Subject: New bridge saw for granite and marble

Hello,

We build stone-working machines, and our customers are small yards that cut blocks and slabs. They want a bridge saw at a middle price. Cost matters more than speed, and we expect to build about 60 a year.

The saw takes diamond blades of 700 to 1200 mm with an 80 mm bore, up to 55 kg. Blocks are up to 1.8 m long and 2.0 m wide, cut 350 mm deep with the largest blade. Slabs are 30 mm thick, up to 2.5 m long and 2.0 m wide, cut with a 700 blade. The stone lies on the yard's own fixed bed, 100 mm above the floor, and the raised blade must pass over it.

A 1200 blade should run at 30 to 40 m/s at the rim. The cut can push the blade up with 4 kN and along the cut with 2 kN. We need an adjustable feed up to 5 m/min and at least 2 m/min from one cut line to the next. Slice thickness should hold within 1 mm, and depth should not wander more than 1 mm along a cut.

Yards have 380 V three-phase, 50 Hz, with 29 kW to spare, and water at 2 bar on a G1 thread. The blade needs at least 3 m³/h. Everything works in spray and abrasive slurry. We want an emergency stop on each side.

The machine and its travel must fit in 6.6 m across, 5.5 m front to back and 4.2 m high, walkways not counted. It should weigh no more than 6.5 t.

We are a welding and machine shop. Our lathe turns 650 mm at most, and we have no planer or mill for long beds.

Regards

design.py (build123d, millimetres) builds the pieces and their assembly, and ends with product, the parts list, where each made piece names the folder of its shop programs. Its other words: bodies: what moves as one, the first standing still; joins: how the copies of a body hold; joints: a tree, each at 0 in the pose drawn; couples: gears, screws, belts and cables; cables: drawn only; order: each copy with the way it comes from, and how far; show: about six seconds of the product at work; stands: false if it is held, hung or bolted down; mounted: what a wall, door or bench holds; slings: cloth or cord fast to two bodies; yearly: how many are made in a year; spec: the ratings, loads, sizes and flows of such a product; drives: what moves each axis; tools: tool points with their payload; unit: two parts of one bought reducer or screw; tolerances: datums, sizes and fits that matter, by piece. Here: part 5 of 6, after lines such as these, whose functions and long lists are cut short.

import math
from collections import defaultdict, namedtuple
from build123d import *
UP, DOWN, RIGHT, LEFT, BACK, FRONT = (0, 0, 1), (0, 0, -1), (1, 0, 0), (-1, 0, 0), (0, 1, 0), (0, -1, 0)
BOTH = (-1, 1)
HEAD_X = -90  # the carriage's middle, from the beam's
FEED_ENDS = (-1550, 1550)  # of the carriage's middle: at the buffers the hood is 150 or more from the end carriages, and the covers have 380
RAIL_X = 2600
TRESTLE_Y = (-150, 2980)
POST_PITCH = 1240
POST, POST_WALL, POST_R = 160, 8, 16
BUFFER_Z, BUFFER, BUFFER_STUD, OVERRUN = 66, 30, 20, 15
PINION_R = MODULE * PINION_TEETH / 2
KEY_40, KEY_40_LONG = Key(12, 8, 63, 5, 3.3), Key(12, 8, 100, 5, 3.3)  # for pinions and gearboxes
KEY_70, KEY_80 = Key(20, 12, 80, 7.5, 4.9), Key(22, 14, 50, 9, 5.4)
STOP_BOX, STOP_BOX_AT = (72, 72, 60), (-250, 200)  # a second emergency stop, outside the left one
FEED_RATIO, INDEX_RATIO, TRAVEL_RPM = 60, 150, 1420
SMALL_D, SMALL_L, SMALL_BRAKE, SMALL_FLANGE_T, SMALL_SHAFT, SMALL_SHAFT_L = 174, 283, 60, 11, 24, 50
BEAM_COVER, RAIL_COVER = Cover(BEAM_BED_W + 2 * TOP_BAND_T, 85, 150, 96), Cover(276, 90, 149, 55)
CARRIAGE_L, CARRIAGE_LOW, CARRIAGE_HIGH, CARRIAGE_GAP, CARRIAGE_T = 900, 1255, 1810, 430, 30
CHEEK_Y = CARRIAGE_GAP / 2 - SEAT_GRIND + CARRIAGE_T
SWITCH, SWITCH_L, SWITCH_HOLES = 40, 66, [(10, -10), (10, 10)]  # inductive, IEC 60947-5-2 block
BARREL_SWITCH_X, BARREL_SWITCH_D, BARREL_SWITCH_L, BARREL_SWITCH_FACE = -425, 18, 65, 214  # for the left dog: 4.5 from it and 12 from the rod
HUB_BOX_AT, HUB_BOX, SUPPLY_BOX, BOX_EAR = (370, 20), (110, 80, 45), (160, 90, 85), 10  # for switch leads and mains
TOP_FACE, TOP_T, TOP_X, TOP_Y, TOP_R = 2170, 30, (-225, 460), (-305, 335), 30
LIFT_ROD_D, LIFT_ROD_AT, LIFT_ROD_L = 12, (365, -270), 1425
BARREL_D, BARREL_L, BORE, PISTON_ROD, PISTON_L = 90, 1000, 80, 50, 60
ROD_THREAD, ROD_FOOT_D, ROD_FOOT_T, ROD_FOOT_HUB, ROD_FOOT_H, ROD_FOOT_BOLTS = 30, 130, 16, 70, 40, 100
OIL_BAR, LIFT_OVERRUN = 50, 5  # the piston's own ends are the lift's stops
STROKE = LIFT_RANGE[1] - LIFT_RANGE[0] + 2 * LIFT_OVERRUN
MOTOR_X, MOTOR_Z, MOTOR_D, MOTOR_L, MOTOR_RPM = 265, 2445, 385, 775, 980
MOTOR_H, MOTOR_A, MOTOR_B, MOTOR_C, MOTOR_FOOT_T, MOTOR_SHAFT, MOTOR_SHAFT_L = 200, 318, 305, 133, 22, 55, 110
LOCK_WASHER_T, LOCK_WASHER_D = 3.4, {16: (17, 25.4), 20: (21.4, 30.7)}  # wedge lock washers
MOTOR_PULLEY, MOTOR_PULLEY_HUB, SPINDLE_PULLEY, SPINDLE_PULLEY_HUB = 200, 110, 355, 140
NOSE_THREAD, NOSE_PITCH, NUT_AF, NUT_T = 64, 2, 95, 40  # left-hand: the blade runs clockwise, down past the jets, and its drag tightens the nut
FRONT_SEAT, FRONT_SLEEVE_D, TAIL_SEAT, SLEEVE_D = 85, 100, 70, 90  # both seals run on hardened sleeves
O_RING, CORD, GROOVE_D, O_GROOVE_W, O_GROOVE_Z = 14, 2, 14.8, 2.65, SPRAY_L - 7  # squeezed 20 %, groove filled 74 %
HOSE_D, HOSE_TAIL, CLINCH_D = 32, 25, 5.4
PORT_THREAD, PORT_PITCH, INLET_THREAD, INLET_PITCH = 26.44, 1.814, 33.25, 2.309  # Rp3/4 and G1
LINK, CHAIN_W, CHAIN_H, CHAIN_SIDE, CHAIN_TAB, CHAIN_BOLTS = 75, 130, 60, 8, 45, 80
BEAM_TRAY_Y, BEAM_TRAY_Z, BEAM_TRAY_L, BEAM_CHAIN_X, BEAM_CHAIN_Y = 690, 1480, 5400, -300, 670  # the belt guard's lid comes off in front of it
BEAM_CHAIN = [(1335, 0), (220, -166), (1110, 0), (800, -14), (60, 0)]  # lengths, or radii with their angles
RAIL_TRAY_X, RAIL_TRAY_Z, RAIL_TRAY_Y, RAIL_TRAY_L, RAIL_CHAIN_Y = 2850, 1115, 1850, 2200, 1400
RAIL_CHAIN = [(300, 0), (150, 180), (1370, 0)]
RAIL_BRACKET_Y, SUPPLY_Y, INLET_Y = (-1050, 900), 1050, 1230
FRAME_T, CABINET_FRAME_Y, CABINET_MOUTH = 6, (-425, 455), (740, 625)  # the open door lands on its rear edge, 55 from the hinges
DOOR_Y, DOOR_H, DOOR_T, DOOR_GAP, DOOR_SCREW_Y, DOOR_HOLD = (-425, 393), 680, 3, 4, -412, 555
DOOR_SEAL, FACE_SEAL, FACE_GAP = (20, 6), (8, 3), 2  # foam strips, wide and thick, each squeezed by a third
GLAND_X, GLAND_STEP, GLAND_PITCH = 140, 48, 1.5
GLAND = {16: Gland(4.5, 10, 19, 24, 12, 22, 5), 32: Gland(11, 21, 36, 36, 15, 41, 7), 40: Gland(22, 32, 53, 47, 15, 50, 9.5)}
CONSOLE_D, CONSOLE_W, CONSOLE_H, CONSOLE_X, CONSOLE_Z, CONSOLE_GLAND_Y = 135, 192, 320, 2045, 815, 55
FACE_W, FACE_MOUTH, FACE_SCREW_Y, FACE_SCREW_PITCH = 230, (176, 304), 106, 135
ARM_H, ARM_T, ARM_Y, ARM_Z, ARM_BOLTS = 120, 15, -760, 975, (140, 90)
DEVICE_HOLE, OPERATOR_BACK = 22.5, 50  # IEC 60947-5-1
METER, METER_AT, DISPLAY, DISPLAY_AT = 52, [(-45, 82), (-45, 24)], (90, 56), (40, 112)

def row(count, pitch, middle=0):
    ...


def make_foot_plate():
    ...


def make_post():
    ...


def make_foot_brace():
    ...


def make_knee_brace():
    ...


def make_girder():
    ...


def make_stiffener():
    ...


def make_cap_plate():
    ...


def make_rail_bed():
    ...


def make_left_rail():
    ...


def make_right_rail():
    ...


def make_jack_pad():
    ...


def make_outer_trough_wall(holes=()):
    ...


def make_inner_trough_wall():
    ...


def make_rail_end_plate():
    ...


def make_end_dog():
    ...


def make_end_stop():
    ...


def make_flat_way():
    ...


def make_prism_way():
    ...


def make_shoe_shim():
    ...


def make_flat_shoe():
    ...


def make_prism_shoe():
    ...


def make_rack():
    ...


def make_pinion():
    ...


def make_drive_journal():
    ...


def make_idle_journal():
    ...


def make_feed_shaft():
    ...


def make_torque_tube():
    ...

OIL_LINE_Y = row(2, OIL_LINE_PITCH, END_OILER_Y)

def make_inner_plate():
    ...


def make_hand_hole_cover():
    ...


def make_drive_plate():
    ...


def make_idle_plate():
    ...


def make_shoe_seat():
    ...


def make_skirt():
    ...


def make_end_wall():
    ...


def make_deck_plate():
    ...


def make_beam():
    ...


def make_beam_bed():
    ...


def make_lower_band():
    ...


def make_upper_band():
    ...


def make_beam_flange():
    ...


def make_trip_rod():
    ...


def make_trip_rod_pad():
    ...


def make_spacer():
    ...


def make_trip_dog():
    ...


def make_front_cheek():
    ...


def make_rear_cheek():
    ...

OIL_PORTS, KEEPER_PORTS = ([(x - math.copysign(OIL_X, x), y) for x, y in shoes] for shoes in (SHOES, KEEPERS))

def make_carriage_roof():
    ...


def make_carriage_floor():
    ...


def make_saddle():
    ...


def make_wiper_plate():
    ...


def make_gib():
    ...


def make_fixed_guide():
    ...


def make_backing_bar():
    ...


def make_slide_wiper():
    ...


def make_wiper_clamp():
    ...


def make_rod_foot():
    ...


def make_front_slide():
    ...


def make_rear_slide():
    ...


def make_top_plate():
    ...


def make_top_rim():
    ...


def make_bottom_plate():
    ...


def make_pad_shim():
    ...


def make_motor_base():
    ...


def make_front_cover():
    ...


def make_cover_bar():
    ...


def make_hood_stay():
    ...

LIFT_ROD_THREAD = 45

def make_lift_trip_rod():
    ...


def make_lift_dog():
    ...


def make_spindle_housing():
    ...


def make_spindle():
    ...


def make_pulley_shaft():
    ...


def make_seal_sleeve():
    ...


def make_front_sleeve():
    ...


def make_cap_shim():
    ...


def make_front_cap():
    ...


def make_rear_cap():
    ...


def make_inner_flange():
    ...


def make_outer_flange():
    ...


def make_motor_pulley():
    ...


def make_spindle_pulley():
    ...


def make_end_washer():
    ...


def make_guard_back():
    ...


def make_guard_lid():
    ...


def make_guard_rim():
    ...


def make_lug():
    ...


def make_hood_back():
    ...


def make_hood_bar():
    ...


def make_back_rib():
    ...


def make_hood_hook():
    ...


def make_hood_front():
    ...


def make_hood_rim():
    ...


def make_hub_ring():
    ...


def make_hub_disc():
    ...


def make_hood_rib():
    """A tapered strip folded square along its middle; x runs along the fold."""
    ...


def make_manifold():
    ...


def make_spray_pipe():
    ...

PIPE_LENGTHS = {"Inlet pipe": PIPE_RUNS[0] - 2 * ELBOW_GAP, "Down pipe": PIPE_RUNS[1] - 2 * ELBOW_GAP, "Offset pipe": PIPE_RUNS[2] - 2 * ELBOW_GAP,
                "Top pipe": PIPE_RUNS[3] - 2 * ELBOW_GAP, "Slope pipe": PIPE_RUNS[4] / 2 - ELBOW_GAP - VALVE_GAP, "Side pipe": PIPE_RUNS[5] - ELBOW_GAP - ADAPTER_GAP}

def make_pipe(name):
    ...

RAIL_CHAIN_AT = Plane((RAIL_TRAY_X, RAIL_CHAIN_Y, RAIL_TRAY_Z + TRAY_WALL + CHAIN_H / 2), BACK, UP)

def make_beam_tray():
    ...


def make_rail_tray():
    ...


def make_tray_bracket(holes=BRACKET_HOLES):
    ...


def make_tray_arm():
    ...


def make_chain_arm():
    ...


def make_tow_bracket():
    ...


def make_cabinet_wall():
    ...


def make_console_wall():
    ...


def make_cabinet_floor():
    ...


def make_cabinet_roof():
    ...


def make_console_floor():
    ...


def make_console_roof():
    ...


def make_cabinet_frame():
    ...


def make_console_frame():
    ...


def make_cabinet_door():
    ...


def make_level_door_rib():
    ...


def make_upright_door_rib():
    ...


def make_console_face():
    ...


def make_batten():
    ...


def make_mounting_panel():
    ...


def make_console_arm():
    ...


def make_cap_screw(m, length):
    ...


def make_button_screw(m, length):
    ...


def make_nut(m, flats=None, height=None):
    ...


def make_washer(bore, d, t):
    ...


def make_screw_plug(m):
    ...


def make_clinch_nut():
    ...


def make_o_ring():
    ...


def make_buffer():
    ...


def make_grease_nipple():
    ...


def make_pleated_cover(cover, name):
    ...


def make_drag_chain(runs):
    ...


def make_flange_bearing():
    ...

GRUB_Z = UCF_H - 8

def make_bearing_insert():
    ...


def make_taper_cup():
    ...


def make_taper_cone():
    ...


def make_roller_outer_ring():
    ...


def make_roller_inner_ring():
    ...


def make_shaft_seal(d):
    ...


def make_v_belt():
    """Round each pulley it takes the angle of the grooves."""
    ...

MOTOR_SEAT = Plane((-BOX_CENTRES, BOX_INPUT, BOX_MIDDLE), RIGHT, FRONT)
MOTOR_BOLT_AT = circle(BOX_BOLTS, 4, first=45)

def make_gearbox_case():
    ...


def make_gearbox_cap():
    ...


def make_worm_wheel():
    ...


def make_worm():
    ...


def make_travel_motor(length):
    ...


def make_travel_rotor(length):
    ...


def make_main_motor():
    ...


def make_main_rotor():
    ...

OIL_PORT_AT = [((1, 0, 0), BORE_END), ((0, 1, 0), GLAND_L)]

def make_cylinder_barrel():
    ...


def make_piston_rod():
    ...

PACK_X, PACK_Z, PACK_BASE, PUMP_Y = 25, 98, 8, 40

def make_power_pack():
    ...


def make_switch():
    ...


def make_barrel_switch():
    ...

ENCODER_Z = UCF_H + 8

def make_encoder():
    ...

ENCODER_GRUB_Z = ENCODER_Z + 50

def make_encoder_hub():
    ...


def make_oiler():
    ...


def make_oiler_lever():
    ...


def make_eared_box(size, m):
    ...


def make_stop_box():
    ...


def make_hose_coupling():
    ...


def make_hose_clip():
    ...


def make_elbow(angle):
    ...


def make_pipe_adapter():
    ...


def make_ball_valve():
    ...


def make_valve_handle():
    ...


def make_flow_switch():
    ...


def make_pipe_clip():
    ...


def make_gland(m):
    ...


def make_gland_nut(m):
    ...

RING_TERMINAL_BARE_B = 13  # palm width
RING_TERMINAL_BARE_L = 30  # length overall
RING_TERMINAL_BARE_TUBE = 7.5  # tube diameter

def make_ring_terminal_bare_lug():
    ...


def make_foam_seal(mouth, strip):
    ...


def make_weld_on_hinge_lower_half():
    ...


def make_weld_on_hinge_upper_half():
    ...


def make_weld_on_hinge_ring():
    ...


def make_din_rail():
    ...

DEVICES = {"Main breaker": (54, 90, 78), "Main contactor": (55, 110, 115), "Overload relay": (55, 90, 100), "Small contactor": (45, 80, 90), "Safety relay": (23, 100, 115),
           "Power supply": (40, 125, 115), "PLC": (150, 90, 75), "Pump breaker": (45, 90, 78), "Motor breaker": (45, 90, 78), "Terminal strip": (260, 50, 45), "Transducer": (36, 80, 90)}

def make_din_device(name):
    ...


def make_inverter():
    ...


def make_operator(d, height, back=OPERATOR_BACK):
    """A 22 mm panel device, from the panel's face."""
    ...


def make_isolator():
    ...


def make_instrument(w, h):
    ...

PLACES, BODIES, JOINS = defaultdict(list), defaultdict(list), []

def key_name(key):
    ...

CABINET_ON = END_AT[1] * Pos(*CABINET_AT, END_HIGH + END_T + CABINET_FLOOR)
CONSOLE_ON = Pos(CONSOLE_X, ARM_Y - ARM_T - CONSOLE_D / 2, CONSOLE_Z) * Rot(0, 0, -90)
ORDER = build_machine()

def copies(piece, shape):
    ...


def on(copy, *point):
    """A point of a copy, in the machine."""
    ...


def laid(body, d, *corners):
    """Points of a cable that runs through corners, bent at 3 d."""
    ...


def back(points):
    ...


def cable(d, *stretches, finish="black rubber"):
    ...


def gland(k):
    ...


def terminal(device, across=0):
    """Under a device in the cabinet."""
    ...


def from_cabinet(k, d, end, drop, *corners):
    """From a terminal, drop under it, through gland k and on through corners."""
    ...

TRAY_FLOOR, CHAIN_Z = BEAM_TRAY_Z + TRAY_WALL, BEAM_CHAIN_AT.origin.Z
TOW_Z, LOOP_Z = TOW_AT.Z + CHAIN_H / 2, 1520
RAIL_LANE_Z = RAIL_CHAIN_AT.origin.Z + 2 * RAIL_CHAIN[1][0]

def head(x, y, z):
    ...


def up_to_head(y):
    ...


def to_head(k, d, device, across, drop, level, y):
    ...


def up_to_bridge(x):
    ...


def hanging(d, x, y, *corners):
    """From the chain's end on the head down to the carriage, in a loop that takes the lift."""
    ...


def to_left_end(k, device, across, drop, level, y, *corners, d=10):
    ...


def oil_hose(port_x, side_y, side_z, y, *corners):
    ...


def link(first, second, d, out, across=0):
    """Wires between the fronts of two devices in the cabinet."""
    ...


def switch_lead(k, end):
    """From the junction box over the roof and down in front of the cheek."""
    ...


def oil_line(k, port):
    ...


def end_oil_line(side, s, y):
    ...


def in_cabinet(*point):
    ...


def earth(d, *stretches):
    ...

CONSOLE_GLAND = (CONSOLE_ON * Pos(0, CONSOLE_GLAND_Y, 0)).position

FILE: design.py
CONSOLE_LOOM = (CONSOLE_ON * Pos(-45, CONSOLE_GLAND_Y, 140)).position
CONSOLE_BACKS = [(on("Emergency stop-1", 0, 0, -OPERATOR_BACK), 4), (on("Feed knob-1", 0, 0, -OPERATOR_BACK), 3), (on("Text display-1", 0, 0, -45), 4),  # with their numbers of wires
                 *[((place * Pos(0, 0, -OPERATOR_BACK)).position, 2) for name in ("Green button", "Red button") for place in PLACES[name]],
                 *[(on(f"{name}-1", 0, 0, -45), 2) for name in ("Ammeter", "Voltmeter")]]
CONSOLE_TERMINALS = [middle + Vector(x, 0) for middle, wires in CONSOLE_BACKS for x in row(wires, 4.5)]
SUPPLY_OUT, INLET_OUT, ISOLATOR_IN = on("Supply box-1", SUPPLY_BOX[0] / 2, 0, CHAIN_H / 2 + 12), on("Hose coupling-1", 25, 0, 30), on("Isolator-1", 0, 35, 68)
MAIN_IN, FEED_IN, INDEX_IN = on("Main motor-1", 228, -20, -68), on("Feed motor-1", 0, 102, -175), on("Index motor-1", 0, 102, -175)
PUMP_IN, VALVE_IN, ENCODER_IN = on("Power pack-1", PACK_X, PUMP_Y + 240, PACK_Z + 74), on("Power pack-1", PACK_X + 85, 0, 140), on("Encoder-1", 0, 0, ENCODER_Z + 21) - Vector(0, 45)
HUB_IN, FLOW_IN, FLOW_TAIL = on("Switch junction box-1", -HUB_BOX[0] / 2, 25, 30), on("Flow switch-1", -10, 0, 34), on("Flow switch-1", -6, 25, 0)
OVERTRAVEL_OUT, OVERTRAVEL_IN = on("Switch junction box-1", 0, HUB_BOX[1] / 2, 12), on("Limit switch-4", SWITCH_L, 0, SWITCH / 2)
TRAY_TAG, CABINET_TAG, DOOR_TAG = (on(f"Earth tag-{k}", RING_TERMINAL_BARE_L - RING_TERMINAL_BARE_B / 2, 0, RING_TERMINAL_BARE_TUBE / 2) for k in (1, 2, 3))
EARTH_TERMINALS = [on("Terminal strip-1", DEVICES["Terminal strip"][2], y, 0) for y in (-120, -105, 120)]
TOP_PORT, LOW_PORT = (on("Cylinder barrel-1", *(Vector(way) * (BARREL_D / 2 + 6) + Vector(0, 0, z))) for way, z in OIL_PORT_AT)
LIFT_SWITCH_IN, RIGHT_SWITCH_IN = [on(f"Limit switch-{k}", x, 0, SWITCH) for k, x in ((5, 26), (6, 46))], on("Limit switch-3", SWITCH_L, 0, SWITCH / 2)
LEFT_SWITCH_IN, STOP_IN, BRAKE_IN = on("Barrel switch-1", 0, 0, BARREL_SWITCH_L), on("Stop box-1", 0, -STOP_BOX[1] / 2, 30), on("Index motor-1", 28, 102, -160)
TRAY_LANE = [BEAM_TRAY_Y + y for y in (50, 59, 70, 80, 88)]  # brake, index motor, pump, lowering valve, stop
INDEX_SWITCH_IN = [on(f"Limit switch-{k}", 52, s * SWITCH / 2, SWITCH / 2) for k, s in ((1, 1), (2, -1))]
POST_FRONT, POST_SIDE = TRESTLE_Y[0] - (POST_PITCH + POST) / 2, RAIL_X + POST / 2
CONSOLE_LANE, HOSE_LANE, HOSE_Z = RAIL_TRAY_X + 5, BEAM_CHAIN_Y - 11, 1660
LINE_OUT, DELTA_OUT, OVERLOAD_OUT = (terminal(device) for device in ("Main contactor-1", "Main contactor-2", "Overload relay-1"))
OVERLOAD_IN = on("Overload relay-1", DEVICES["Overload relay"][2], -15, 10)
LINE_DROP, LINE_REACH, MOTOR_DROP = Vector(0, 0, 35), 55, 75  # under and ahead of the devices
MOTOR_WAY = to_head(13, 20, "Overload relay-1", 0, MOTOR_DROP, 1605, BEAM_CHAIN_Y + 30)[2:]
FORK_AT = Vector(MOTOR_WAY[0][1])  # the motor cable's sheath ends ahead of its last bend, and its cores part

CABLES = [
    # Mains, and the push-button box
    cable(22, laid("frame", 22, SUPPLY_OUT, SUPPLY_OUT + Vector(0, 100)), up_to_bridge(SUPPLY_OUT.X),
          laid("bridge", 22, (SUPPLY_OUT.X, 280, RAIL_LANE_Z), (SUPPLY_OUT.X, 220, RAIL_LANE_Z), (gland(0).X, 100, RAIL_LANE_Z + 50), (gland(0).X, gland(0).Y, RAIL_LANE_Z + 50),
               ISOLATOR_IN)),
    cable(15, laid("frame", 15, CONSOLE_LOOM, CONSOLE_LOOM - Vector(0, 0, 30), CONSOLE_GLAND + Vector(0, 0, 30), CONSOLE_GLAND - Vector(0, 0, 100),
                   (RAIL_X - POST, POST_FRONT - 10, CONSOLE_GLAND.Z - 100), (POST_SIDE + 20, POST_FRONT - 10, CONSOLE_GLAND.Z - 100), (POST_SIDE + 20, POST_FRONT + 60, ARM_Z),
                   (POST_SIDE + 20, 450, ARM_Z), (RAIL_TRAY_X + 80, 660, RAIL_CHAIN_AT.origin.Z + 30),
                   (RAIL_TRAY_X + 80, SUPPLY_Y + 40, RAIL_CHAIN_AT.origin.Z + 30), (CONSOLE_LANE, INLET_Y - 30, RAIL_CHAIN_AT.origin.Z + 10), (CONSOLE_LANE, INLET_Y + 60, RAIL_CHAIN_AT.origin.Z)),
          up_to_bridge(CONSOLE_LANE), back(from_cabinet(1, 15, terminal("Terminal strip-1", -80), 55, (gland(1).X, gland(1).Y, RAIL_LANE_Z + 130),
                                                        (CONSOLE_LANE, gland(1).Y + 60, RAIL_LANE_Z), (CONSOLE_LANE, 250, RAIL_LANE_Z))), finish="grey plastic"),
    *[cable(3, laid("frame", 3, end, (end.X, CONSOLE_LOOM.Y, end.Z), CONSOLE_LOOM), finish="blue plastic") for end in CONSOLE_TERMINALS],

    # Earth: the frame at the supply box; the mains cable's core to the earth terminals, and from there the cabinet and its door
    earth(7, laid("frame", 7, TRAY_TAG, TRAY_TAG + Vector(0, 32))),
    earth(7, laid("bridge", 7, gland(0) - Vector(0, 0, 20), gland(0) + Vector(0, 0, 45), in_cabinet(60, -320, 100), (gland(0).X - 140, *tuple(EARTH_TERMINALS[0])[1:]), EARTH_TERMINALS[0])),
    earth(7, laid("bridge", 7, CABINET_TAG, CABINET_TAG - Vector(60, 0), (CABINET_TAG.X - 110, *tuple(EARTH_TERMINALS[1])[1:]), EARTH_TERMINALS[1])),
    earth(7, laid("bridge", 7, EARTH_TERMINALS[2], EARTH_TERMINALS[2] + Vector(300, 0), in_cabinet(170, 200, 150), in_cabinet(180, 300, 150)),
          laid("door", 7, DOOR_TAG - Vector(0, 0, 60), DOOR_TAG)),

    # To the head and the carriage
    cable(20, MOTOR_WAY,
          laid("head", 20, head(TOP_X[0] - 40, BEAM_CHAIN_Y + 30, TOW_Z), head(-150, BEAM_CHAIN_Y + 30, TOW_Z), (MAIN_IN.X, BEAM_CHAIN_Y + 30, MAIN_IN.Z), MAIN_IN)),
    cable(10, to_head(12, 10, "Inverter-2", 0, 40, 1585, BEAM_CHAIN_Y - 51),
          hanging(10, -200, BEAM_CHAIN_Y - 51, (FEED_IN.X, 420, LOOP_Z), (FEED_IN.X, 420, FEED_IN.Z), FEED_IN)),
    cable(8, to_head(11, 8, "PLC-1", 60, 30, 1572, BEAM_CHAIN_Y - 41),
          hanging(8, -180, BEAM_CHAIN_Y - 41, head(-330, 380, LOOP_Z), head(-330, 380, HUB_IN.Z), head(-330, 195, HUB_IN.Z), head(170, 195, HUB_IN.Z),
                  head(170, HUB_IN.Y, HUB_IN.Z), HUB_IN), finish="grey plastic"),
    *[switch_lead(k, end) for k, end in enumerate((*LIFT_SWITCH_IN, RIGHT_SWITCH_IN))],
    cable(5, laid("carriage", 5, box := on("Switch junction box-1", -HUB_BOX[0] / 2, -25, 30), head(250, box.Y, box.Z), head(250, -205, box.Z), head(edge := 3 - CARRIAGE_L / 2, -205, box.Z),
                  head(edge, -CHEEK_Y - 6, box.Z), head(edge, -CHEEK_Y - 6, 1600), LEFT_SWITCH_IN + Vector(0, -30, 40), LEFT_SWITCH_IN - Vector(0, 30), LEFT_SWITCH_IN)),
    cable(5, laid("carriage", 5, OVERTRAVEL_OUT, OVERTRAVEL_OUT + Vector(0, 45), (OVERTRAVEL_IN.X, OVERTRAVEL_OUT.Y + 45, OVERTRAVEL_OUT.Z),
                  (OVERTRAVEL_IN.X, OVERTRAVEL_IN.Y + 30, OVERTRAVEL_OUT.Z), OVERTRAVEL_IN + Vector(0, 30), OVERTRAVEL_IN)),
    cable(6, to_head(10, 6, "PLC-1", 40, 40, 1563, BEAM_CHAIN_Y - 32),
          laid("head", 6, head(TOP_X[0] - 40, BEAM_CHAIN_Y - 32, TOW_Z), head(-165, BEAM_CHAIN_Y - 32, TOW_Z), head(-108, 470, TOW_Z), head(-108, -90, TOW_Z),
               FLOW_IN + Vector(-40, 100, -20), FLOW_IN + Vector(0, 45, 22), FLOW_IN + Vector(0, 0, 22), FLOW_IN), finish="grey plastic"),

    # To the left end carriage
    to_left_end(9, "PLC-1", 20, 50, 1554, y := TRAY_LANE[3], (VALVE_IN.X + 90, y, TRAY_FLOOR + 7.5), (VALVE_IN.X + 90, y, VALVE_IN.Z + 50), (VALVE_IN.X, 400, VALVE_IN.Z + 50),
                VALVE_IN + Vector(0, 0, 50), VALVE_IN, d=7),
    to_left_end(8, "Small contactor-1", 0, 45, 1543, y := TRAY_LANE[2], (PUMP_IN.X - 40, y, TRAY_FLOOR + 9), (PUMP_IN.X - 40, y, PUMP_IN.Z + 50), (PUMP_IN.X - 40, -100, PUMP_IN.Z + 50),
                PUMP_IN + Vector(0, 0, 50), PUMP_IN),
    to_left_end(7, "Inverter-1", 0, 45, 1530, y := TRAY_LANE[1], (INDEX_IN.X, y, TRAY_FLOOR + 9), (INDEX_IN.X, 560, INDEX_IN.Z + 70), INDEX_IN + Vector(0, -45, 70), INDEX_IN - Vector(0, 45), INDEX_IN),
    to_left_end(6, "Small contactor-2", 0, 35, 1520, y := TRAY_LANE[0], (BRAKE_IN.X, y, TRAY_FLOOR + 7), (BRAKE_IN.X, 560, BRAKE_IN.Z + 70), BRAKE_IN + Vector(0, -45, 70), BRAKE_IN - Vector(0, 45), BRAKE_IN, d=6),
    to_left_end(5, "Safety relay-1", 0, 30, 1512, y := TRAY_LANE[4], (STOP_IN.X, y, TRAY_FLOOR + 7), (STOP_IN.X, 600, STOP_IN.Z - 50), STOP_IN - Vector(0, 0, 50), STOP_IN, d=6),

    # On the right end carriage
    cable(6, from_cabinet(3, 6, terminal("PLC-1", -40), 70, gland(3) - Vector(0, 0, 70), (gland(3).X - 35, gland(3).Y, 1560), (gland(3).X - 35, gland(3).Y, ENCODER_IN.Z),
                          ENCODER_IN - Vector(0, 40), ENCODER_IN), finish="grey plastic"),
    *[cable(6, from_cabinet(k, 6, terminal("PLC-1", across), drop, gland(k) - Vector(0, 0, 70), (end.X, gland(k).Y, 1570), (end.X, 2 * end.Y, 1490), (end.X, 2 * end.Y, end.Z), end),
            finish="grey plastic") for k, across, drop, end in zip((2, 4), (-60, -20), (80, 60), INDEX_SWITCH_IN)],

    # In the cabinet
    cable(14, laid("bridge", 14, out := on("Isolator-1", 0, -35, 45), (out.X, out.Y, (end := on("Main breaker-1", DEVICES["Main breaker"][2], 0, 10)).Z),
                   (CABINET_ON.position.X + 40, end.Y, end.Z), end)),
    *[link(a, b, d, out, across) for a, b, d, out, across in (
        # Power
        ("Main breaker-1", "Main contactor-1", 9, -30, 15), ("Main contactor-1", "Main contactor-2", 9, -30, -15), ("Main contactor-2", "Main contactor-3", 9, -30, 15),
        ("Main breaker-1", "Pump breaker-1", 6, -10, -15), ("Pump breaker-1", "Motor breaker-1", 6, -70, 12),
        ("Motor breaker-1", "Motor breaker-2", 6, -70, -12), ("Pump breaker-1", "Small contactor-1", 6, -50, 0), ("Motor breaker-1", "Inverter-1", 6, 0, 0),
        ("Motor breaker-2", "Inverter-2", 6, 10, 0), ("Motor breaker-2", "Power supply-1", 6, -35, 12), ("Motor breaker-1", "Small contactor-2", 6, -42, -7),
        # 24 V, the stop circuit, and the coils' common return
        ("Power supply-1", "PLC-1", 3, -20, -10), ("Power supply-1", "Safety relay-1", 3, -45, 3), ("Terminal strip-1", "Safety relay-1", 3, 20, -6), ("Safety relay-1", "PLC-1", 3, 70, -3),
        ("Safety relay-1", "Main contactor-1", 3, 30, 0), ("Safety relay-1", "Small contactor-1", 3, -50, 9), ("Safety relay-1", "Small contactor-2", 3, -55, 6),
        ("Safety relay-1", "Inverter-1", 3, -15, -9), ("Safety relay-1", "Inverter-2", 3, -25, 9),
        ("Main contactor-1", "Main contactor-2", 3, -48, -22), ("Main contactor-2", "Main contactor-3", 3, -48, 22),
        # Interlock of delta and star
        ("Main contactor-2", "Main contactor-3", 3, -56, -7), ("Main contactor-3", "Main contactor-2", 3, -40, -3),
        # Commands and signals
        ("PLC-1", "Main contactor-1", 3, 80, -6), ("PLC-1", "Main contactor-2", 3, 86, 2), ("PLC-1", "Main contactor-3", 3, 92, 6), ("PLC-1", "Small contactor-1", 3, 98, 14),
        ("PLC-1", "Small contactor-2", 3, 40, -14), ("PLC-1", "Inverter-1", 6, 106, 30), ("PLC-1", "Inverter-2", 6, 114, 40), ("Overload relay-1", "PLC-1", 3, 122, 20),
        ("Terminal strip-1", "PLC-1", 3, -90, -50), ("Main contactor-1", "Transducer-1", 3, 50, 6), ("Motor breaker-2", "Transducer-1", 3, -45, -6),
        ("Transducer-1", "Terminal strip-1", 3, 60, 14))],
    # The line contactor feeds the overload relay. The motor cable's cores U1, V1 and W1 end on that relay, and W2, U2 and V2 on the delta contactor
    cable(9, laid("bridge", 9, LINE_OUT, low := LINE_OUT - LINE_DROP, (ahead := OVERLOAD_IN.X + LINE_REACH, low.Y, low.Z), (ahead, OVERLOAD_IN.Y, low.Z),
                  OVERLOAD_IN + Vector(LINE_REACH, 0), OVERLOAD_IN), finish="black plastic"),
    cable(9, laid("bridge", 9, OVERLOAD_OUT, under := OVERLOAD_OUT - Vector(0, 0, MOTOR_DROP), FORK_AT), finish="black plastic"),
    cable(9, laid("bridge", 9, DELTA_OUT, (DELTA_OUT.X, DELTA_OUT.Y, FORK_AT.Z), under, FORK_AT), finish="black plastic"),

    # Water; the cylinder's vent to the tank and its pressure hose; oil for the ways
    cable(HOSE_D, laid("frame", HOSE_D, INLET_OUT, INLET_OUT + Vector(0, 80)), up_to_bridge(INLET_OUT.X),
          laid("bridge", HOSE_D, (INLET_OUT.X, 280, RAIL_LANE_Z), (INLET_OUT.X, 170, RAIL_LANE_Z), (INLET_OUT.X, 170, HOSE_Z), (INLET_OUT.X, HOSE_LANE, HOSE_Z),
               (BEAM_TRAY_L / 2, HOSE_LANE, HOSE_Z), (BEAM_TRAY_L / 2 - 400, HOSE_LANE, TRAY_FLOOR + 20), (BEAM_CHAIN_X + 400, HOSE_LANE, TRAY_FLOOR + 20)),
          up_to_head(HOSE_LANE),
          laid("head", HOSE_D, head(TOP_X[0] - 40, HOSE_LANE, TOW_Z), head(-85, HOSE_LANE, TOW_Z), head(-85, -80, TOW_Z), FLOW_TAIL + Vector(0, 80), FLOW_TAIL)),
    cable(12, oil_hose(PACK_X - 20, BEAM_TRAY_Y + 73, TRAY_FLOOR + 22, BEAM_CHAIN_Y + 13, (LOW_PORT.X, BEAM_CHAIN_Y + 13, LOW_PORT.Z), LOW_PORT)),
    cable(12, oil_hose(PACK_X + 20, BEAM_TRAY_Y + 87, TRAY_FLOOR + 22, BEAM_CHAIN_Y + 48, head(20, BEAM_CHAIN_Y + 48, TOW_Z), head(20, 560, 2560), head(150, 60, 2660), head(150, 30, 2830),
                       head(110, 10, 2980), TOP_PORT + Vector(35, 0, 0), TOP_PORT)),
    *[oil_line(k, port) for k, port in enumerate(OIL_PORTS[:2] + OIL_PORTS[:1:-1])],
    *[end_oil_line(side, s, y) for side in BOTH for s, y in zip(BOTH, OIL_LINE_Y)],
]


# ---------------------------------------------------------------- the product

S235, S355, C45 = "mild steel S235", "structural steel S355", "steel C45"
BLACK, RED, PALE, CREAM = "#15171b paint", "#c81420 paint", "#d5dae0 paint", "#d9d2ae paint"
SILVER, MOTOR_BLUE, WHITE = "#b4b8bd paint", "#2c4c63 paint", "#e8e6dc plastic"


def made(material, finish, *names, **more):
    return {name: {"folder": name.lower().replace(" ", "_"), "material": material, "finish": finish, **more} for name in names}


def bought(name, material, finish, grams, **more):
    return {"bought": name, "material": material, "finish": finish, "grams": grams, **more}


def thread(male, d, pitch, start, way, length):
    return {"male": male, "d": d, "pitch": pitch, "from": tuple(start), "to": tuple(Vector(start) + Vector(way) * length)}


def stud(d, pitch, length):
    return {"threads": [thread(True, d, pitch, (0, 0, 0), DOWN, length)]}


def tapping(d, pitch, points, way, length):
    return {"threads": [thread(False, d, pitch, point, way, length) for point in points]}


def travel_drive(drive, ratio, brake=""):
    gearbox, motor = f"helical worm gearbox {ratio}:1, 520 N m, flange 200, hollow shaft 40", f"{brake}motor IEC 90L B5 380 V 1.5 kW {TRAVEL_RPM} rpm IP55"
    return {f"{drive} gearbox": bought(gearbox, "aluminium A380", SILVER, 8500, **tapping(10, 1.5, [MOTOR_SEAT.from_local_coords(p) for p in MOTOR_BOLT_AT], FRONT, 14)),
            f"{drive} gearbox cap": bought(gearbox, "rubber NBR", "black rubber", 30),
            f"{drive} worm wheel": bought(gearbox, "phosphor bronze", "phosphor bronze", 3200),
            f"{drive} worm": bought(gearbox, "case-hardening steel 16MnCr5", "steel", 1500),
            f"{drive} motor": bought(motor, "aluminium A380", SILVER, 14500 if brake else 10000),
            f"{drive} rotor": bought(motor, C45, "blackened steel", 7000)}


STANDARDS = {"Cap screw": "ISO4762", "Hex bolt": "ISO4017", "Sunk screw": "ISO10642", "Button screw": "ISO7380", "Set screw": "ISO4026", "Nut": "ISO4032", "Lock nut": "ISO4035", "Stud": "ROD", "Dowel": "ISO2338"}
MAIN_MOTOR, CYLINDER = f"brake motor IEC 200L B3 380 V 22 kW {MOTOR_RPM} rpm IP55, spring-applied brake 100 N m with rectifier", f"single-acting hydraulic cylinder {BORE}/{PISTON_ROD} x {STROKE}, front flange, with hose-burst valve"
PACK = f"single-acting hydraulic power pack 380 V 0.75 kW, 5 l/min, {OIL_BAR} bar, with tank, relief valve, check valve, 24 V lowering poppet valve and throttle"
HINGE = "lift-off teardrop hinge 12 x 60 with welding flats, 30 kg a pair"
ENCODER, OILER, VALVE = "hollow-shaft encoder 24 V, 1024 lines, bore 40", "hand oil pump 0.3 l with distributor", "PVC ball valve 32"
BARREL_SWITCH = "inductive switch M18 x 1, flush, reach 8, 24 V, normally closed, IP67, M12 plug, with lock nut"
BEARING_STEEL = "bearing steel 100Cr6"
OPERATOR = stud(22, 1.5, 14)

PIECES = {
    **made(S235, BLACK, "Foot plate", "Post", "Foot brace", "Knee brace", "Girder", "Stiffener", "Cap plate", "Left rail", "Right rail", "Rail bed", "Inner trough wall", "Outer trough wall",
           "Rail end plate", "Jack pad", "End stop", "End dog", "Spacer", "Inner plate", "Drive plate", "Idle plate", "Shoe seat", "Skirt", "End wall", "Deck plate", "Hand hole cover",
           "Beam bed", "Lower band", "Upper band", "Beam flange", "Hood bar", "Back rib", "Hood hook", "Tray arm",
           "Trip rod pad", "Guard back", "Guard rim", "Guard lid", "Lug", "Hood back", "Hood rim", "Hood front", "Hood rib", "Hub ring", "Hub disc", "Hood stay",
           "Beam tray", "Rail tray", "Tray bracket", "Chain arm", "Console arm", "Console wall", "Console floor", "Console roof", "Console frame"),
    **made(S355, BLACK, "Beam", "Torque tube"),
    **made(S235, RED, "Front cheek", "Rear cheek", "Carriage roof", "Carriage floor", "Saddle", "Wiper plate", "Backing bar", "Top rim", "Bottom plate", "Motor base",
           "Front cover", "Cover bar", "Tow bracket", "Rod foot", "Wiper clamp"),
    **made("rubber NBR", "black rubber", "Slide wiper"),
    **made(S235, RED, "Top plate", threads=[thread(False, LIFT_ROD_D, 1.75, (*LIFT_ROD_AT, 0), UP, TOP_T)]),
    **made("cast iron", RED, "Fixed guide", "Gib", "Spindle housing"),
    **made("cast iron", "cast iron", "Spindle pulley", "Motor pulley"),
    **made(S355, "steel", "Drive journal", "Idle journal"),
    **made(C45, "steel", "Flat way", "Prism way", "Rack", "Pinion", "Feed shaft", "Front slide", "Rear slide", "Seal sleeve", "Front sleeve"),
    **made(C45, "blackened steel", "Inner flange", "Outer flange"),

    **made(S235, "steel", "Shoe shim", "Cap shim", "Pad shim"),
    **made(C45, RED, "Front cap", "Rear cap"),
    **made("alloy steel 42CrMo4", "steel", "Spindle", "Pulley shaft"),
    **made("phosphor bronze", "phosphor bronze", "Flat shoe", "Prism shoe"),
    **made("stainless steel 304", "stainless steel 304", "Trip rod"),
    **made("stainless steel 304", BLACK, "Manifold", "Spray pipe"),
    **made("stainless steel 304", "stainless steel 304", "Lift trip rod", **stud(LIFT_ROD_D, 1.75, LIFT_ROD_THREAD)),
    **made(S235, "zinc steel", "Trip dog", "Lift dog", "End washer", "Mounting panel"),
    **made(S235, PALE, "Cabinet wall", "Cabinet floor", "Cabinet roof", "Cabinet frame", "Cabinet door", "Level door rib", "Upright door rib", "Batten"),
    **made(S235, CREAM, "Console face"),
    **{name: bought(f"PVC pipe 32 x 2.5, {length:.0f} long", "PVC", WHITE, round(0.33 * length)) for name, length in PIPE_LENGTHS.items()},

    **{name: {"bought": f"{STANDARDS[kind]} {size}"} for name in PLACES for kind, _, size in [name.rpartition(" ")] if kind in STANDARDS},
    **{f"Screw plug M{m}": bought(f"taper screw plug DIN906 M{m}x1.5, A2", "stainless steel 304", "stainless steel 304", round(m * m / 21), **stud(m, 1.5, 10)) for m in (12, 20)},
    **{f"Lock washer M{m}": bought(f"wedge lock washer pair M{m}", "spring steel", "zinc steel", m // 2) for m in LOCK_WASHER_D},
    "Thick washer M5": bought("washer DIN 7349 5.3 x 15 x 2", S235, "zinc steel", 2.4),
    "Thick washer M8": bought("washer DIN 7349 8.4 x 21 x 4, plain", S235, PALE, 9),
    "Clinch nut M4": {"bought": "CLINCH M4"},
    "O-ring": {"bought": f"ORING {O_RING}x{CORD}"},
    **{key_name(k): bought(f"parallel key DIN 6885 A {k.w} x {k.h} x {k.length}", C45, "steel", round(0.0075 * k.w * k.h * k.length)) for k in (KEY_40, KEY_40_LONG, KEY_70, KEY_80)},
    "Spindle nut": bought(f"hexagon nut M{NOSE_THREAD} x {NOSE_PITCH} LH", C45, "blackened steel", 1400, threads=[{**thread(False, NOSE_THREAD, NOSE_PITCH, (0, 0, 0), UP, NUT_T), "left": True}]),
    "Buffer": bought("rubber buffer 30 x 30 with M8 stud", "rubber NR", "black rubber", 35, **stud(8, 1.25, BUFFER_STUD)),
    "Grease nipple": bought("grease nipple DIN 71412 A M10 x 1", C45, "zinc steel", 8, **stud(10, 1, 5.5)),
    "Flange bearing": bought("flanged ball bearing unit UCF208", "cast iron", "#2f5a46 paint", 1550),
    "Bearing insert": bought("flanged ball bearing unit UCF208", BEARING_STEEL, "steel", 330, **tapping(8, 1.25, [(26, 0, GRUB_Z)], LEFT, 6)),
    "Taper cup": bought("taper roller bearing 30218", BEARING_STEEL, "steel", 850),
    "Taper cone": bought("taper roller bearing 30218", BEARING_STEEL, "steel", 1750),
    "Roller outer ring": bought("cylindrical roller bearing NU315", BEARING_STEEL, "steel", 2550),
    "Roller inner ring": bought("cylindrical roller bearing NU315", BEARING_STEEL, "steel", 750),
    "Front seal": bought("radial shaft seal 100 x 120 x 12 with dust lip", "rubber NBR", "black rubber", 60),
    "Rear seal": bought("radial shaft seal 90 x 110 x 12 with dust lip", "rubber NBR", "black rubber", 55),
    "V-belt": bought("V-belt C176, 22 x 14, inside length 4470", "rubber CR", "black rubber", 1350),
    **travel_drive("Feed", FEED_RATIO),
    **travel_drive("Index", INDEX_RATIO, "brake "),
    "Main motor": bought(MAIN_MOTOR, "cast iron", MOTOR_BLUE, 180000),
    "Main rotor": bought(MAIN_MOTOR, C45, "blackened steel", 85000, **tapping(20, 2.5, [(0, 0, MOTOR_SHAFT_L)], DOWN, 42)),
    "Cylinder barrel": bought(CYLINDER, S355, RED, 17000),
    "Piston rod": bought(CYLINDER, C45, "chrome", 17000, threads=[thread(True, ROD_THREAD, 2, (0, 0, 0), UP, ROD_FOOT_H - 2)]),
    "Power pack": bought(PACK, S235, BLACK, 31500),
    "Oiler": bought(OILER, "aluminium A380", "#d8dadc paint", 1100),
    "Oiler lever": bought(OILER, "PA6", "black plastic", 60),

    "Pleated cover left": bought("pleated way cover 416 x 85, 206 closed and 3700 open, with end frames", "fabric", "black rubber", 5500),
    "Pleated cover right": bought("pleated way cover 416 x 85, 206 closed and 3700 open, with end frames, opposite end", "fabric", "black rubber", 5500),
    "Pleated cover front": bought("pleated way cover 276 x 90, 206 closed and 3700 open, with end frames", "fabric", "black rubber", 4000),
    "Pleated cover rear": bought("pleated way cover 276 x 90, 206 closed and 3700 open, with end frames, opposite end", "fabric", "black rubber", 4000),
    "Drag chain on beam": bought("drag chain 114 x 46 inside, pitch 75, bend radius 150, 45 links, with end brackets and strain-relief combs", "PA6-GF30", "black plastic", 8500),
    "Drag chain on rail": bought("drag chain 114 x 46 inside, pitch 75, bend radius 150, 28 links, with end brackets and strain-relief combs", "PA6-GF30", "black plastic", 5300),

    "Hose coupling": bought("bulkhead hose elbow G1 x 25", "brass CW617N", "brass", 380, **stud(INLET_THREAD, INLET_PITCH, 30)),
    "Back nut": bought("back nut G1", "brass CW617N", "brass", 55, **tapping(INLET_THREAD, INLET_PITCH, [(0, 0, 0)], UP, 10)),
    "Hose clip": bought("worm-drive hose clip 25 to 40", "stainless steel 304", "stainless steel 304", 18),
    "Flow switch": bought("water flow switch 24 V, hose tail 25, socket 32", "PVC", WHITE, 180),
    "Elbow 90": bought("PVC elbow 32, 90 degrees", "PVC", WHITE, 45),
    "Elbow 45": bought("PVC elbow 32, 45 degrees", "PVC", WHITE, 40),
    "Ball valve": bought(VALVE, "PVC", WHITE, 130),
    "Valve handle": bought(VALVE, "ABS", "red plastic", 15),
    "Pipe adapter": bought("PVC adapter union 32 x R3/4", "PVC", "black plastic", 120, **stud(PORT_THREAD, PORT_PITCH, 12)),
    "Pipe clip": bought("pipe clip 32", "PP", WHITE, 8),

    "Limit switch": bought("inductive switch 40 x 40, reach 15, 24 V, normally closed, IP67, M12 plug", "PBT-GF30", "#2b2f35 plastic", 150),
    "Barrel switch": bought(BARREL_SWITCH, "brass CW617N", "nickel", 55, threads=[thread(True, BARREL_SWITCH_D, 1, (0, 0, 0), UP, BARREL_SWITCH_L - 15)]),
    "Switch nut": bought(BARREL_SWITCH, "brass CW617N", "nickel", 8, **tapping(BARREL_SWITCH_D, 1, [(0, 0, 0)], UP, 4)),
    "Stop box": bought("enclosure IP65 for one 22 mm emergency stop, with gland", "PC", "yellow plastic", 130, **tapping(22, 1.5, [(0, 0, STOP_BOX[2])], DOWN, 16)),
    "Encoder": bought(ENCODER, "aluminium A380", "#2b2f35 paint", 500),
    "Encoder hub": bought(ENCODER, "stainless steel 304", "steel", 350, **tapping(8, 1.25, [(26, 0, ENCODER_GRUB_Z)], LEFT, 6)),
    "Supply box": bought("terminal box IP65, 5 x 16 mm2, 400 V 76 A, with earth terminal and glands", "PC", "grey plastic", 700),
    "Switch junction box": bought("sensor junction box IP67, 24 V, five ports", "PC", "grey plastic", 250),
    **{f"Gland M{m}": bought(f"cable gland M{m} x {GLAND_PITCH}, thread {g.thread} long, cable {g.thinnest} to {g.thickest} mm, IP68", "PA6", "black plastic", m, **stud(m, GLAND_PITCH, g.thread)) for m, g in GLAND.items()},
    **{f"Gland nut M{m}": bought(f"gland lock nut M{m} x {GLAND_PITCH}", "PA6", "black plastic", m / 8, **tapping(m, GLAND_PITCH, [(0, 0, 0)], UP, g.nut_h)) for m, g in GLAND.items()},
    "Earth tag": bought("bare ring terminal 16 mm2, M8", "copper", "tin", 4.5),
    "Hinge pin": bought(HINGE, S235, PALE, 32),
    "Hinge socket": bought(HINGE, S235, PALE, 19),
    "Hinge ring": bought(HINGE, "brass", "brass", 0.6),
    **{name: bought(f"self-adhesive foam strip {w} x {t}", "foam", "black rubber", grams) for name, (w, t), grams in (("Door seal", DOOR_SEAL, 40), ("Face seal", FACE_SEAL, 3))},
    "DIN rail": bought("top-hat rail EN 60715, 35 x 7.5", "galvanised steel DX51D", "zinc steel", 210),
    **{name: bought(rating, "PC", "#c9ccce plastic", grams) for name, rating, grams in (
        ("Main breaker", "circuit breaker 3-pole 400 V 63 A", 400), ("Main contactor", "contactor 3-pole 400 V 40 A, coil 24 V, with auxiliary break contact", 850),
        ("Overload relay", "thermal overload relay 23 to 32 A", 380), ("Small contactor", "contactor 3-pole 400 V 12 A, coil 24 V", 480),
        ("Safety relay", "two-channel safety relay 24 V, four make contacts", 200), ("Power supply", "power supply 380 V to 24 V 5 A", 650),
        ("PLC", "PLC 24 V, 24 inputs with a fast counter, 16 relay outputs, 2 analogue inputs, 2 analogue outputs 0 to 10 V, RS-485", 550),
        ("Pump breaker", "motor breaker 3-pole 400 V 1.6 to 2.5 A", 280), ("Motor breaker", "motor breaker 3-pole 400 V 2.5 to 6.3 A", 280), ("Terminal strip", "terminal strip, 50 ways, with earth terminals", 600),
        ("Transducer", "current and voltage transducer 60 A 450 V, two loop-powered outputs 4 to 20 mA", 200))},
    "Inverter": bought("inverter 380 V 1.5 kW 4.1 A with safe torque off", "PC", "#2b2f35 plastic", 1500),
    "Isolator handle": bought("isolator handle, lockable", "PA6", "red plastic", 60, **OPERATOR),
    "Isolator": bought("isolator switch 3-pole 400 V 63 A", "PA6", "black plastic", 300, **tapping(22, 1.5, [(0, 0, 0)], UP, 16)),
    "Emergency stop": bought("emergency stop 22 mm, mushroom 40, latching, two break contacts, 24 V 4 A", "PC", "red plastic", 60, **OPERATOR),
    "Green button": bought("push button 22 mm, green, make contact, 24 V 4 A", "PC", "green plastic", 30, **OPERATOR),
    "Red button": bought("push button 22 mm, red, break contact, 24 V 4 A", "PC", "red plastic", 30, **OPERATOR),
    "Feed knob": bought("potentiometer 22 mm, 4.7 kohm, with knob", "PC", "black plastic", 40, **OPERATOR),
    "Ring nut": bought("ring nut M22 x 1.5", "PA6", "black plastic", 2, **tapping(22, 1.5, [(0, 0, 0)], UP, 5)),
    "Ammeter": bought("panel ammeter 0 to 60 A, 4 to 20 mA input, with clips", "PC", "white plastic", 90),
    "Voltmeter": bought("panel voltmeter 0 to 450 V, 4 to 20 mA input, with clips", "PC", "white plastic", 90),
    "Text display": bought("text display with keys 24 V, with clips", "PC", "#2b2f35 plastic", 200),
}

FEED_RANGE = tuple(end - HEAD_X for end in FEED_ENDS)
PER_MM = 180 / (math.pi * PINION_R)  # degrees of a pinion
BELT_RATIO = SPINDLE_PULLEY / MOTOR_PULLEY


def joint(name, kind, on, moves, place, **more):
    """A joint along the z of a place."""
    return {"name": name, "type": kind, "on": on, "moves": moves, "at": tuple(place.position), "axis": tuple(place.z_axis.direction), **more}


def travel(joint_name, drive, ratio, newtons, **more):
    return {"joint": joint_name, "by": [f"{drive} motor-1", f"{drive} rotor-1"], "rated": newtons, "peak": 1.5 * newtons, "speed": round(6 * TRAVEL_RPM / ratio / PER_MM, 1), **more}


UNSCREWED = 360 * 22
LIFT_FORCE = round(OIL_BAR / 10 * math.pi * BORE**2 / 4, -3)


if __name__ == "__main__":
    assembly = Compound(children=[
        *copies("Drag chain on beam", make_drag_chain(BEAM_CHAIN)),  # Drag chain on beam
        *copies("Drag chain on rail", make_drag_chain(RAIL_CHAIN)),  # Drag chain on rail
        *copies("Pleated cover left", make_pleated_cover(BEAM_COVER, "Pleated cover left")),  # Pleated cover left
        *copies("Pleated cover right", make_pleated_cover(BEAM_COVER, "Pleated cover right")),  # Pleated cover right
        *copies("Pleated cover front", make_pleated_cover(RAIL_COVER, "Pleated cover front")),  # Pleated cover front
        *copies("Pleated cover rear", make_pleated_cover(RAIL_COVER, "Pleated cover rear")),  # Pleated cover rear
        *copies("Foot plate", make_foot_plate()),  # Foot plate
        *copies("Post", make_post()),  # Post
        *copies("Foot brace", make_foot_brace()),  # Foot brace
        *copies("Girder", make_girder()),  # Girder
        *copies("Stiffener", make_stiffener()),  # Stiffener
        *copies("Knee brace", make_knee_brace()),  # Knee brace
        *copies("Cap plate", make_cap_plate()),  # Cap plate
        *copies("Console arm", make_console_arm()),  # Console arm
        *copies("Right rail", make_right_rail()),  # Right rail
        *copies("Rail bed", make_rail_bed()),  # Rail bed
        *copies("Inner trough wall", make_inner_trough_wall()),  # Inner trough wall
        *copies("Outer trough wall", make_outer_trough_wall()),  # Outer trough wall
        *copies("Rail end plate", make_rail_end_plate()),  # Rail end plate
        *copies("End stop", make_end_stop()),  # End stop
        *copies("Tray bracket", make_tray_bracket()),  # Tray bracket
        *copies("Jack pad", make_jack_pad()),  # Jack pad
        *copies("Rack", make_rack()),  # Rack
        *copies("Flat way", make_flat_way()),  # Flat way
        *copies("Buffer", make_buffer()),  # Buffer
        *copies("Left rail", make_left_rail()),  # Left rail
        *copies("Prism way", make_prism_way()),  # Prism way
        *copies("End dog", make_end_dog()),  # End dog
        *copies("Rail tray", make_rail_tray()),  # Rail tray
        *copies("Supply box", make_eared_box(SUPPLY_BOX, 5)),  # Supply box
        *copies("Earth tag", make_ring_terminal_bare_lug()),  # Earth tag
        *copies("Hose coupling", make_hose_coupling()),  # Hose coupling
        *copies("Back nut", make_nut(INLET_THREAD, 41, 10)),  # Back nut
        *copies("Hose clip", make_hose_clip()),  # Hose clip
        *copies("Beam", make_beam()),  # Beam
        *copies("Beam bed", make_beam_bed()),  # Beam bed
        *copies("Lower band", make_lower_band()),  # Lower band
        *copies("Upper band", make_upper_band()),  # Upper band
        *copies("Beam flange", make_beam_flange()),  # Beam flange
        *copies("Torque tube", make_torque_tube()),  # Torque tube
        *copies("Drive journal", make_drive_journal()),  # Drive journal
        *copies("Idle journal", make_idle_journal()),  # Idle journal
        *copies("Inner plate", make_inner_plate()),  # Inner plate
        *copies("Shoe seat", make_shoe_seat()),  # Shoe seat
        *copies("Drive plate", make_drive_plate()),  # Drive plate
        *copies("End wall", make_end_wall()),  # End wall
        *copies("Skirt", make_skirt()),  # Skirt
        *copies("Deck plate", make_deck_plate()),  # Deck plate
        *copies("Tray arm", make_tray_arm()),  # Tray arm
        *copies("Hand hole cover", make_hand_hole_cover()),  # Hand hole cover
        *copies("Flange bearing", make_flange_bearing()),  # Flange bearing
        *copies("Bearing insert", make_bearing_insert()),  # Bearing insert
        *copies("Shoe shim", make_shoe_shim()),  # Shoe shim
        *copies("Prism shoe", make_prism_shoe()),  # Prism shoe
        *copies("Oiler", make_oiler()),  # Oiler
        *copies("Oiler lever", make_oiler_lever()),  # Oiler lever
        *copies("Idle plate", make_idle_plate()),  # Idle plate
        *copies("Chain arm", make_chain_arm()),  # Chain arm
        *copies("Flat shoe", make_flat_shoe()),  # Flat shoe
        *copies("Pinion", make_pinion()),  # Pinion
        *copies("Index gearbox", make_gearbox_case()),  # Index gearbox
        *copies("Index gearbox cap", make_gearbox_cap()),  # Index gearbox cap
        *copies("Index worm wheel", make_worm_wheel()),  # Index worm wheel
        *copies("Index worm", make_worm()),  # Index worm
        *copies("Index motor", make_travel_motor(SMALL_L + SMALL_BRAKE)),  # Index motor
        *copies("Index rotor", make_travel_rotor(SMALL_L + SMALL_BRAKE)),  # Index rotor
        *copies("Encoder", make_encoder()),  # Encoder
        *copies("Encoder hub", make_encoder_hub()),  # Encoder hub
        *copies("Limit switch", make_switch()),  # Limit switch
        *copies("Trip rod pad", make_trip_rod_pad()),  # Trip rod pad
        *copies("Spacer", make_spacer()),  # Spacer
        *copies("Trip rod", make_trip_rod()),  # Trip rod
        *copies("Trip dog", make_trip_dog()),  # Trip dog
        *copies("Carriage roof", make_carriage_roof()),  # Carriage roof
        *copies("Saddle", make_saddle()),  # Saddle
        *copies("Wiper plate", make_wiper_plate()),  # Wiper plate
        *copies("Feed shaft", make_feed_shaft()),  # Feed shaft
        *copies("Feed gearbox", make_gearbox_case()),  # Feed gearbox
        *copies("Feed gearbox cap", make_gearbox_cap()),  # Feed gearbox cap
        *copies("Feed worm wheel", make_worm_wheel()),  # Feed worm wheel
        *copies("Feed worm", make_worm()),  # Feed worm
        *copies("Feed motor", make_travel_motor(SMALL_L)),  # Feed motor
        *copies("Feed rotor", make_travel_rotor(SMALL_L)),  # Feed rotor
        *copies("Rod foot", make_rod_foot()),  # Rod foot
        *copies("Switch junction box", make_eared_box(HUB_BOX, 5)),  # Switch junction box
        *copies("Carriage floor", make_carriage_floor()),  # Carriage floor
        *copies("Front cheek", make_front_cheek()),  # Front cheek
        *copies("Fixed guide", make_fixed_guide()),  # Fixed guide
        *copies("Grease nipple", make_grease_nipple()),  # Grease nipple
        *copies("Rear cheek", make_rear_cheek()),  # Rear cheek
        *copies("Front slide", make_front_slide()),  # Front slide
        *copies("Gib", make_gib()),  # Gib
        *copies("Backing bar", make_backing_bar()),  # Backing bar
        *copies("Slide wiper", make_slide_wiper()),  # Slide wiper
        *copies("Wiper clamp", make_wiper_clamp()),  # Wiper clamp
        *copies("Barrel switch", make_barrel_switch()),  # Barrel switch
        *copies("Switch nut", make_nut(BARREL_SWITCH_D, 24, 4)),  # Switch nut
        *copies("Rear slide", make_rear_slide()),  # Rear slide
        *copies("Top plate", make_top_plate()),  # Top plate
        *copies("Top rim", make_top_rim()),  # Top rim
        *copies("Cylinder barrel", make_cylinder_barrel()),  # Cylinder barrel
        *copies("Piston rod", make_piston_rod()),  # Piston rod
        *copies("Lift trip rod", make_lift_trip_rod()),  # Lift trip rod
        *copies("Lift dog", make_lift_dog()),  # Lift dog
        *copies("Spindle", make_spindle()),  # Spindle
        *copies("Taper cone", make_taper_cone()),  # Taper cone
        *copies("Taper cup", make_taper_cup()),  # Taper cup
        *copies("Pulley shaft", make_pulley_shaft()),  # Pulley shaft
        *copies("Spindle housing", make_spindle_housing()),  # Spindle housing
        *copies("Roller inner ring", make_roller_inner_ring()),  # Roller inner ring
        *copies("Roller outer ring", make_roller_outer_ring()),  # Roller outer ring
        *copies("Seal sleeve", make_seal_sleeve()),  # Seal sleeve
        *copies("Front sleeve", make_front_sleeve()),  # Front sleeve
        *copies("Cap shim", make_cap_shim()),  # Cap shim
        *copies("Front cap", make_front_cap()),  # Front cap
        *copies("Front seal", make_shaft_seal(FRONT_SLEEVE_D)),  # Front seal
        *copies("Rear cap", make_rear_cap()),  # Rear cap
        *copies("Rear seal", make_shaft_seal(SLEEVE_D)),  # Rear seal
        *copies("Pad shim", make_pad_shim()),  # Pad shim
        *copies("Bottom plate", make_bottom_plate()),  # Bottom plate
        *copies("Motor base", make_motor_base()),  # Motor base
        *copies("Main motor", make_main_motor()),  # Main motor
        *copies("Main rotor", make_main_rotor()),  # Main rotor
        *copies("Lock washer M16", make_washer(*LOCK_WASHER_D[16], LOCK_WASHER_T)),  # Lock washer M16
        *copies("Guard back", make_guard_back()),  # Guard back
        *copies("Lug", make_lug()),  # Lug
        *copies("Spindle pulley", make_spindle_pulley()),  # Spindle pulley
        *copies("End washer", make_end_washer()),  # End washer
        *copies("Lock washer M20", make_washer(*LOCK_WASHER_D[20], LOCK_WASHER_T)),  # Lock washer M20
        *copies("Motor pulley", make_motor_pulley()),  # Motor pulley
        *copies("V-belt", make_v_belt()),  # V-belt
        *copies("Guard rim", make_guard_rim()),  # Guard rim
        *copies("Guard lid", make_guard_lid()),  # Guard lid
        *copies("Tow bracket", make_tow_bracket()),  # Tow bracket
        *copies("Cover bar", make_cover_bar()),  # Cover bar
        *copies("Front cover", make_front_cover()),  # Front cover
        *copies("Clinch nut M4", make_clinch_nut()),  # Clinch nut M4
        *copies("Hood stay", make_hood_stay()),  # Hood stay
        *copies("Hood back", make_hood_back()),  # Hood back
        *copies("Hood rim", make_hood_rim()),  # Hood rim
        *copies("Hood bar", make_hood_bar()),  # Hood bar
        *copies("Back rib", make_back_rib()),  # Back rib
        *copies("Inner flange", make_inner_flange()),  # Inner flange
        *copies("Outer flange", make_outer_flange()),  # Outer flange
        *copies("Spindle nut", make_nut(NOSE_THREAD, NUT_AF, NUT_T)),  # Spindle nut
        *copies("Manifold", make_manifold()),  # Manifold
        *copies("Screw plug M20", make_screw_plug(20)),  # Screw plug M20
        *copies("Pipe adapter", make_pipe_adapter()),  # Pipe adapter
        *copies("Spray pipe", make_spray_pipe()),  # Spray pipe
        *copies("Screw plug M12", make_screw_plug(12)),  # Screw plug M12
        *copies("O-ring", make_o_ring()),  # O-ring
        *copies("Hood front", make_hood_front()),  # Hood front
        *copies("Hood hook", make_hood_hook()),  # Hood hook
        *copies("Hub ring", make_hub_ring()),  # Hub ring
        *copies("Hub disc", make_hub_disc()),  # Hub disc
        *copies("Hood rib", make_hood_rib()),  # Hood rib
        *copies("Flow switch", make_flow_switch()),  # Flow switch
        *copies("Inlet pipe", make_pipe("Inlet pipe")),  # Inlet pipe
        *copies("Elbow 90", make_elbow(90)),  # Elbow 90
        *copies("Down pipe", make_pipe("Down pipe")),  # Down pipe
        *copies("Pipe clip", make_pipe_clip()),  # Pipe clip
        *copies("Offset pipe", make_pipe("Offset pipe")),  # Offset pipe
        *copies("Top pipe", make_pipe("Top pipe")),  # Top pipe
        *copies("Elbow 45", make_elbow(45)),  # Elbow 45
        *copies("Slope pipe", make_pipe("Slope pipe")),  # Slope pipe
        *copies("Ball valve", make_ball_valve()),  # Ball valve
        *copies("Valve handle", make_valve_handle()),  # Valve handle
        *copies("Side pipe", make_pipe("Side pipe")),  # Side pipe
        *copies("Beam tray", make_beam_tray()),  # Beam tray
        *copies("Power pack", make_power_pack()),  # Power pack
        *copies("Cabinet floor", make_cabinet_floor()),  # Cabinet floor
        *copies("Cabinet wall", make_cabinet_wall()),  # Cabinet wall
        *copies("Cabinet roof", make_cabinet_roof()),  # Cabinet roof
        *copies("Cabinet frame", make_cabinet_frame()),  # Cabinet frame
        *copies("Batten", make_batten()),  # Batten
        *copies("Hinge pin", make_weld_on_hinge_lower_half()),  # Hinge pin
        *copies("Hinge ring", make_weld_on_hinge_ring()),  # Hinge ring
        *copies("Gland M40", make_gland(40)),  # Gland M40
        *copies("Gland nut M40", make_gland_nut(40)),  # Gland nut M40
        *copies("Gland M32", make_gland(32)),  # Gland M32
        *copies("Gland nut M32", make_gland_nut(32)),  # Gland nut M32
        *copies("Gland M16", make_gland(16)),  # Gland M16
        *copies("Gland nut M16", make_gland_nut(16)),  # Gland nut M16
        *copies("Mounting panel", make_mounting_panel()),  # Mounting panel
        *copies("DIN rail", make_din_rail()),  # DIN rail
        *copies("Terminal strip", make_din_device("Terminal strip")),  # Terminal strip
        *copies("PLC", make_din_device("PLC")),  # PLC
        *copies("Pump breaker", make_din_device("Pump breaker")),  # Pump breaker
        *copies("Motor breaker", make_din_device("Motor breaker")),  # Motor breaker
        *copies("Main breaker", make_din_device("Main breaker")),  # Main breaker
        *copies("Main contactor", make_din_device("Main contactor")),  # Main contactor
        *copies("Overload relay", make_din_device("Overload relay")),  # Overload relay
        *copies("Small contactor", make_din_device("Small contactor")),  # Small contactor
        *copies("Safety relay", make_din_device("Safety relay")),  # Safety relay
        *copies("Power supply", make_din_device("Power supply")),  # Power supply
        *copies("Transducer", make_din_device("Transducer")),  # Transducer
        *copies("Inverter", make_inverter()),  # Inverter
        *copies("Isolator handle", make_operator(48, 34, 16)),  # Isolator handle
        *copies("Isolator", make_isolator()),  # Isolator
        *copies("Cabinet door", make_cabinet_door()),  # Cabinet door
        *copies("Level door rib", make_level_door_rib()),  # Level door rib
        *copies("Upright door rib", make_upright_door_rib()),  # Upright door rib
        *copies("Hinge socket", make_weld_on_hinge_upper_half()),  # Hinge socket
        *copies("Thick washer M8", make_washer(8.4, 21, DOOR_GAP)),  # Thick washer M8
        *copies("Door seal", make_foam_seal(CABINET_MOUTH, DOOR_SEAL)),  # Door seal
        *copies("Console floor", make_console_floor()),  # Console floor
        *copies("Console wall", make_console_wall()),  # Console wall
        *copies("Console roof", make_console_roof()),  # Console roof
        *copies("Console frame", make_console_frame()),  # Console frame
        *copies("Face seal", make_foam_seal(FACE_MOUTH, FACE_SEAL)),  # Face seal
        *copies("Thick washer M5", make_washer(5.3, 15, FACE_GAP)),  # Thick washer M5
        *copies("Console face", make_console_face()),  # Console face
        *copies("Ammeter", make_instrument(METER, METER)),  # Ammeter
        *copies("Voltmeter", make_instrument(METER, METER)),  # Voltmeter
        *copies("Text display", make_instrument(*DISPLAY)),  # Text display
        *copies("Emergency stop", make_operator(40, 39)),  # Emergency stop
        *copies("Ring nut", make_nut(22, 27, 5)),  # Ring nut
        *copies("Feed knob", make_operator(24, 28)),  # Feed knob
        *copies("Green button", make_operator(24, 15)),  # Green button
        *copies("Red button", make_operator(24, 15)),  # Red button
        *copies("Stop box", make_stop_box()),  # Stop box
        *copies("Button screw M4x6", make_button_screw(4, 6)),  # Button screw M4x6
        *copies("Button screw M4x8", make_button_screw(4, 8)),  # Button screw M4x8
        *copies("Button screw M5x10", make_button_screw(5, 10)),  # Button screw M5x10
        *copies("Button screw M5x12", make_button_screw(5, 12)),  # Button screw M5x12
        *copies("Button screw M6x8", make_button_screw(6, 8)),  # Button screw M6x8
        *copies("Button screw M6x10", make_button_screw(6, 10)),  # Button screw M6x10
        *copies("Button screw M6x12", make_button_screw(6, 12)),  # Button screw M6x12
        *copies("Button screw M8x16", make_button_screw(8, 16)),  # Button screw M8x16
        *copies("Cap screw M5x50", make_cap_screw(5, 50)),  # Cap screw M5x50
        *copies("Cap screw M6x12", make_cap_screw(6, 12)),  # Cap screw M6x12
        *copies("Cap screw M6x16", make_cap_screw(6, 16)),  # Cap screw M6x16
        *copies("Cap screw M6x25", make_cap_screw(6, 25)),  # Cap screw M6x25
        *copies("Cap screw M8x40", make_cap_screw(8, 40)),  # Cap screw M8x40
        *copies("Cap screw M10x20", make_cap_screw(10, 20)),  # Cap screw M10x20
        *copies("Cap screw M10x30", make_cap_screw(10, 30)),  # Cap screw M10x30
        *copies("Cap screw M10x40", make_cap_screw(10, 40)),  # Cap screw M10x40
        *copies("Cap screw M10x50", make_cap_screw(10, 50)),  # Cap screw M10x50
        *copies("Cap screw M12x40", make_cap_screw(12, 40)),  # Cap screw M12x40
        *copies("Cap screw M12x50", make_cap_screw(12, 50)),  # Cap screw M12x50
        *copies("Cap screw M12x70", make_cap_screw(12, 70)),  # Cap screw M12x70
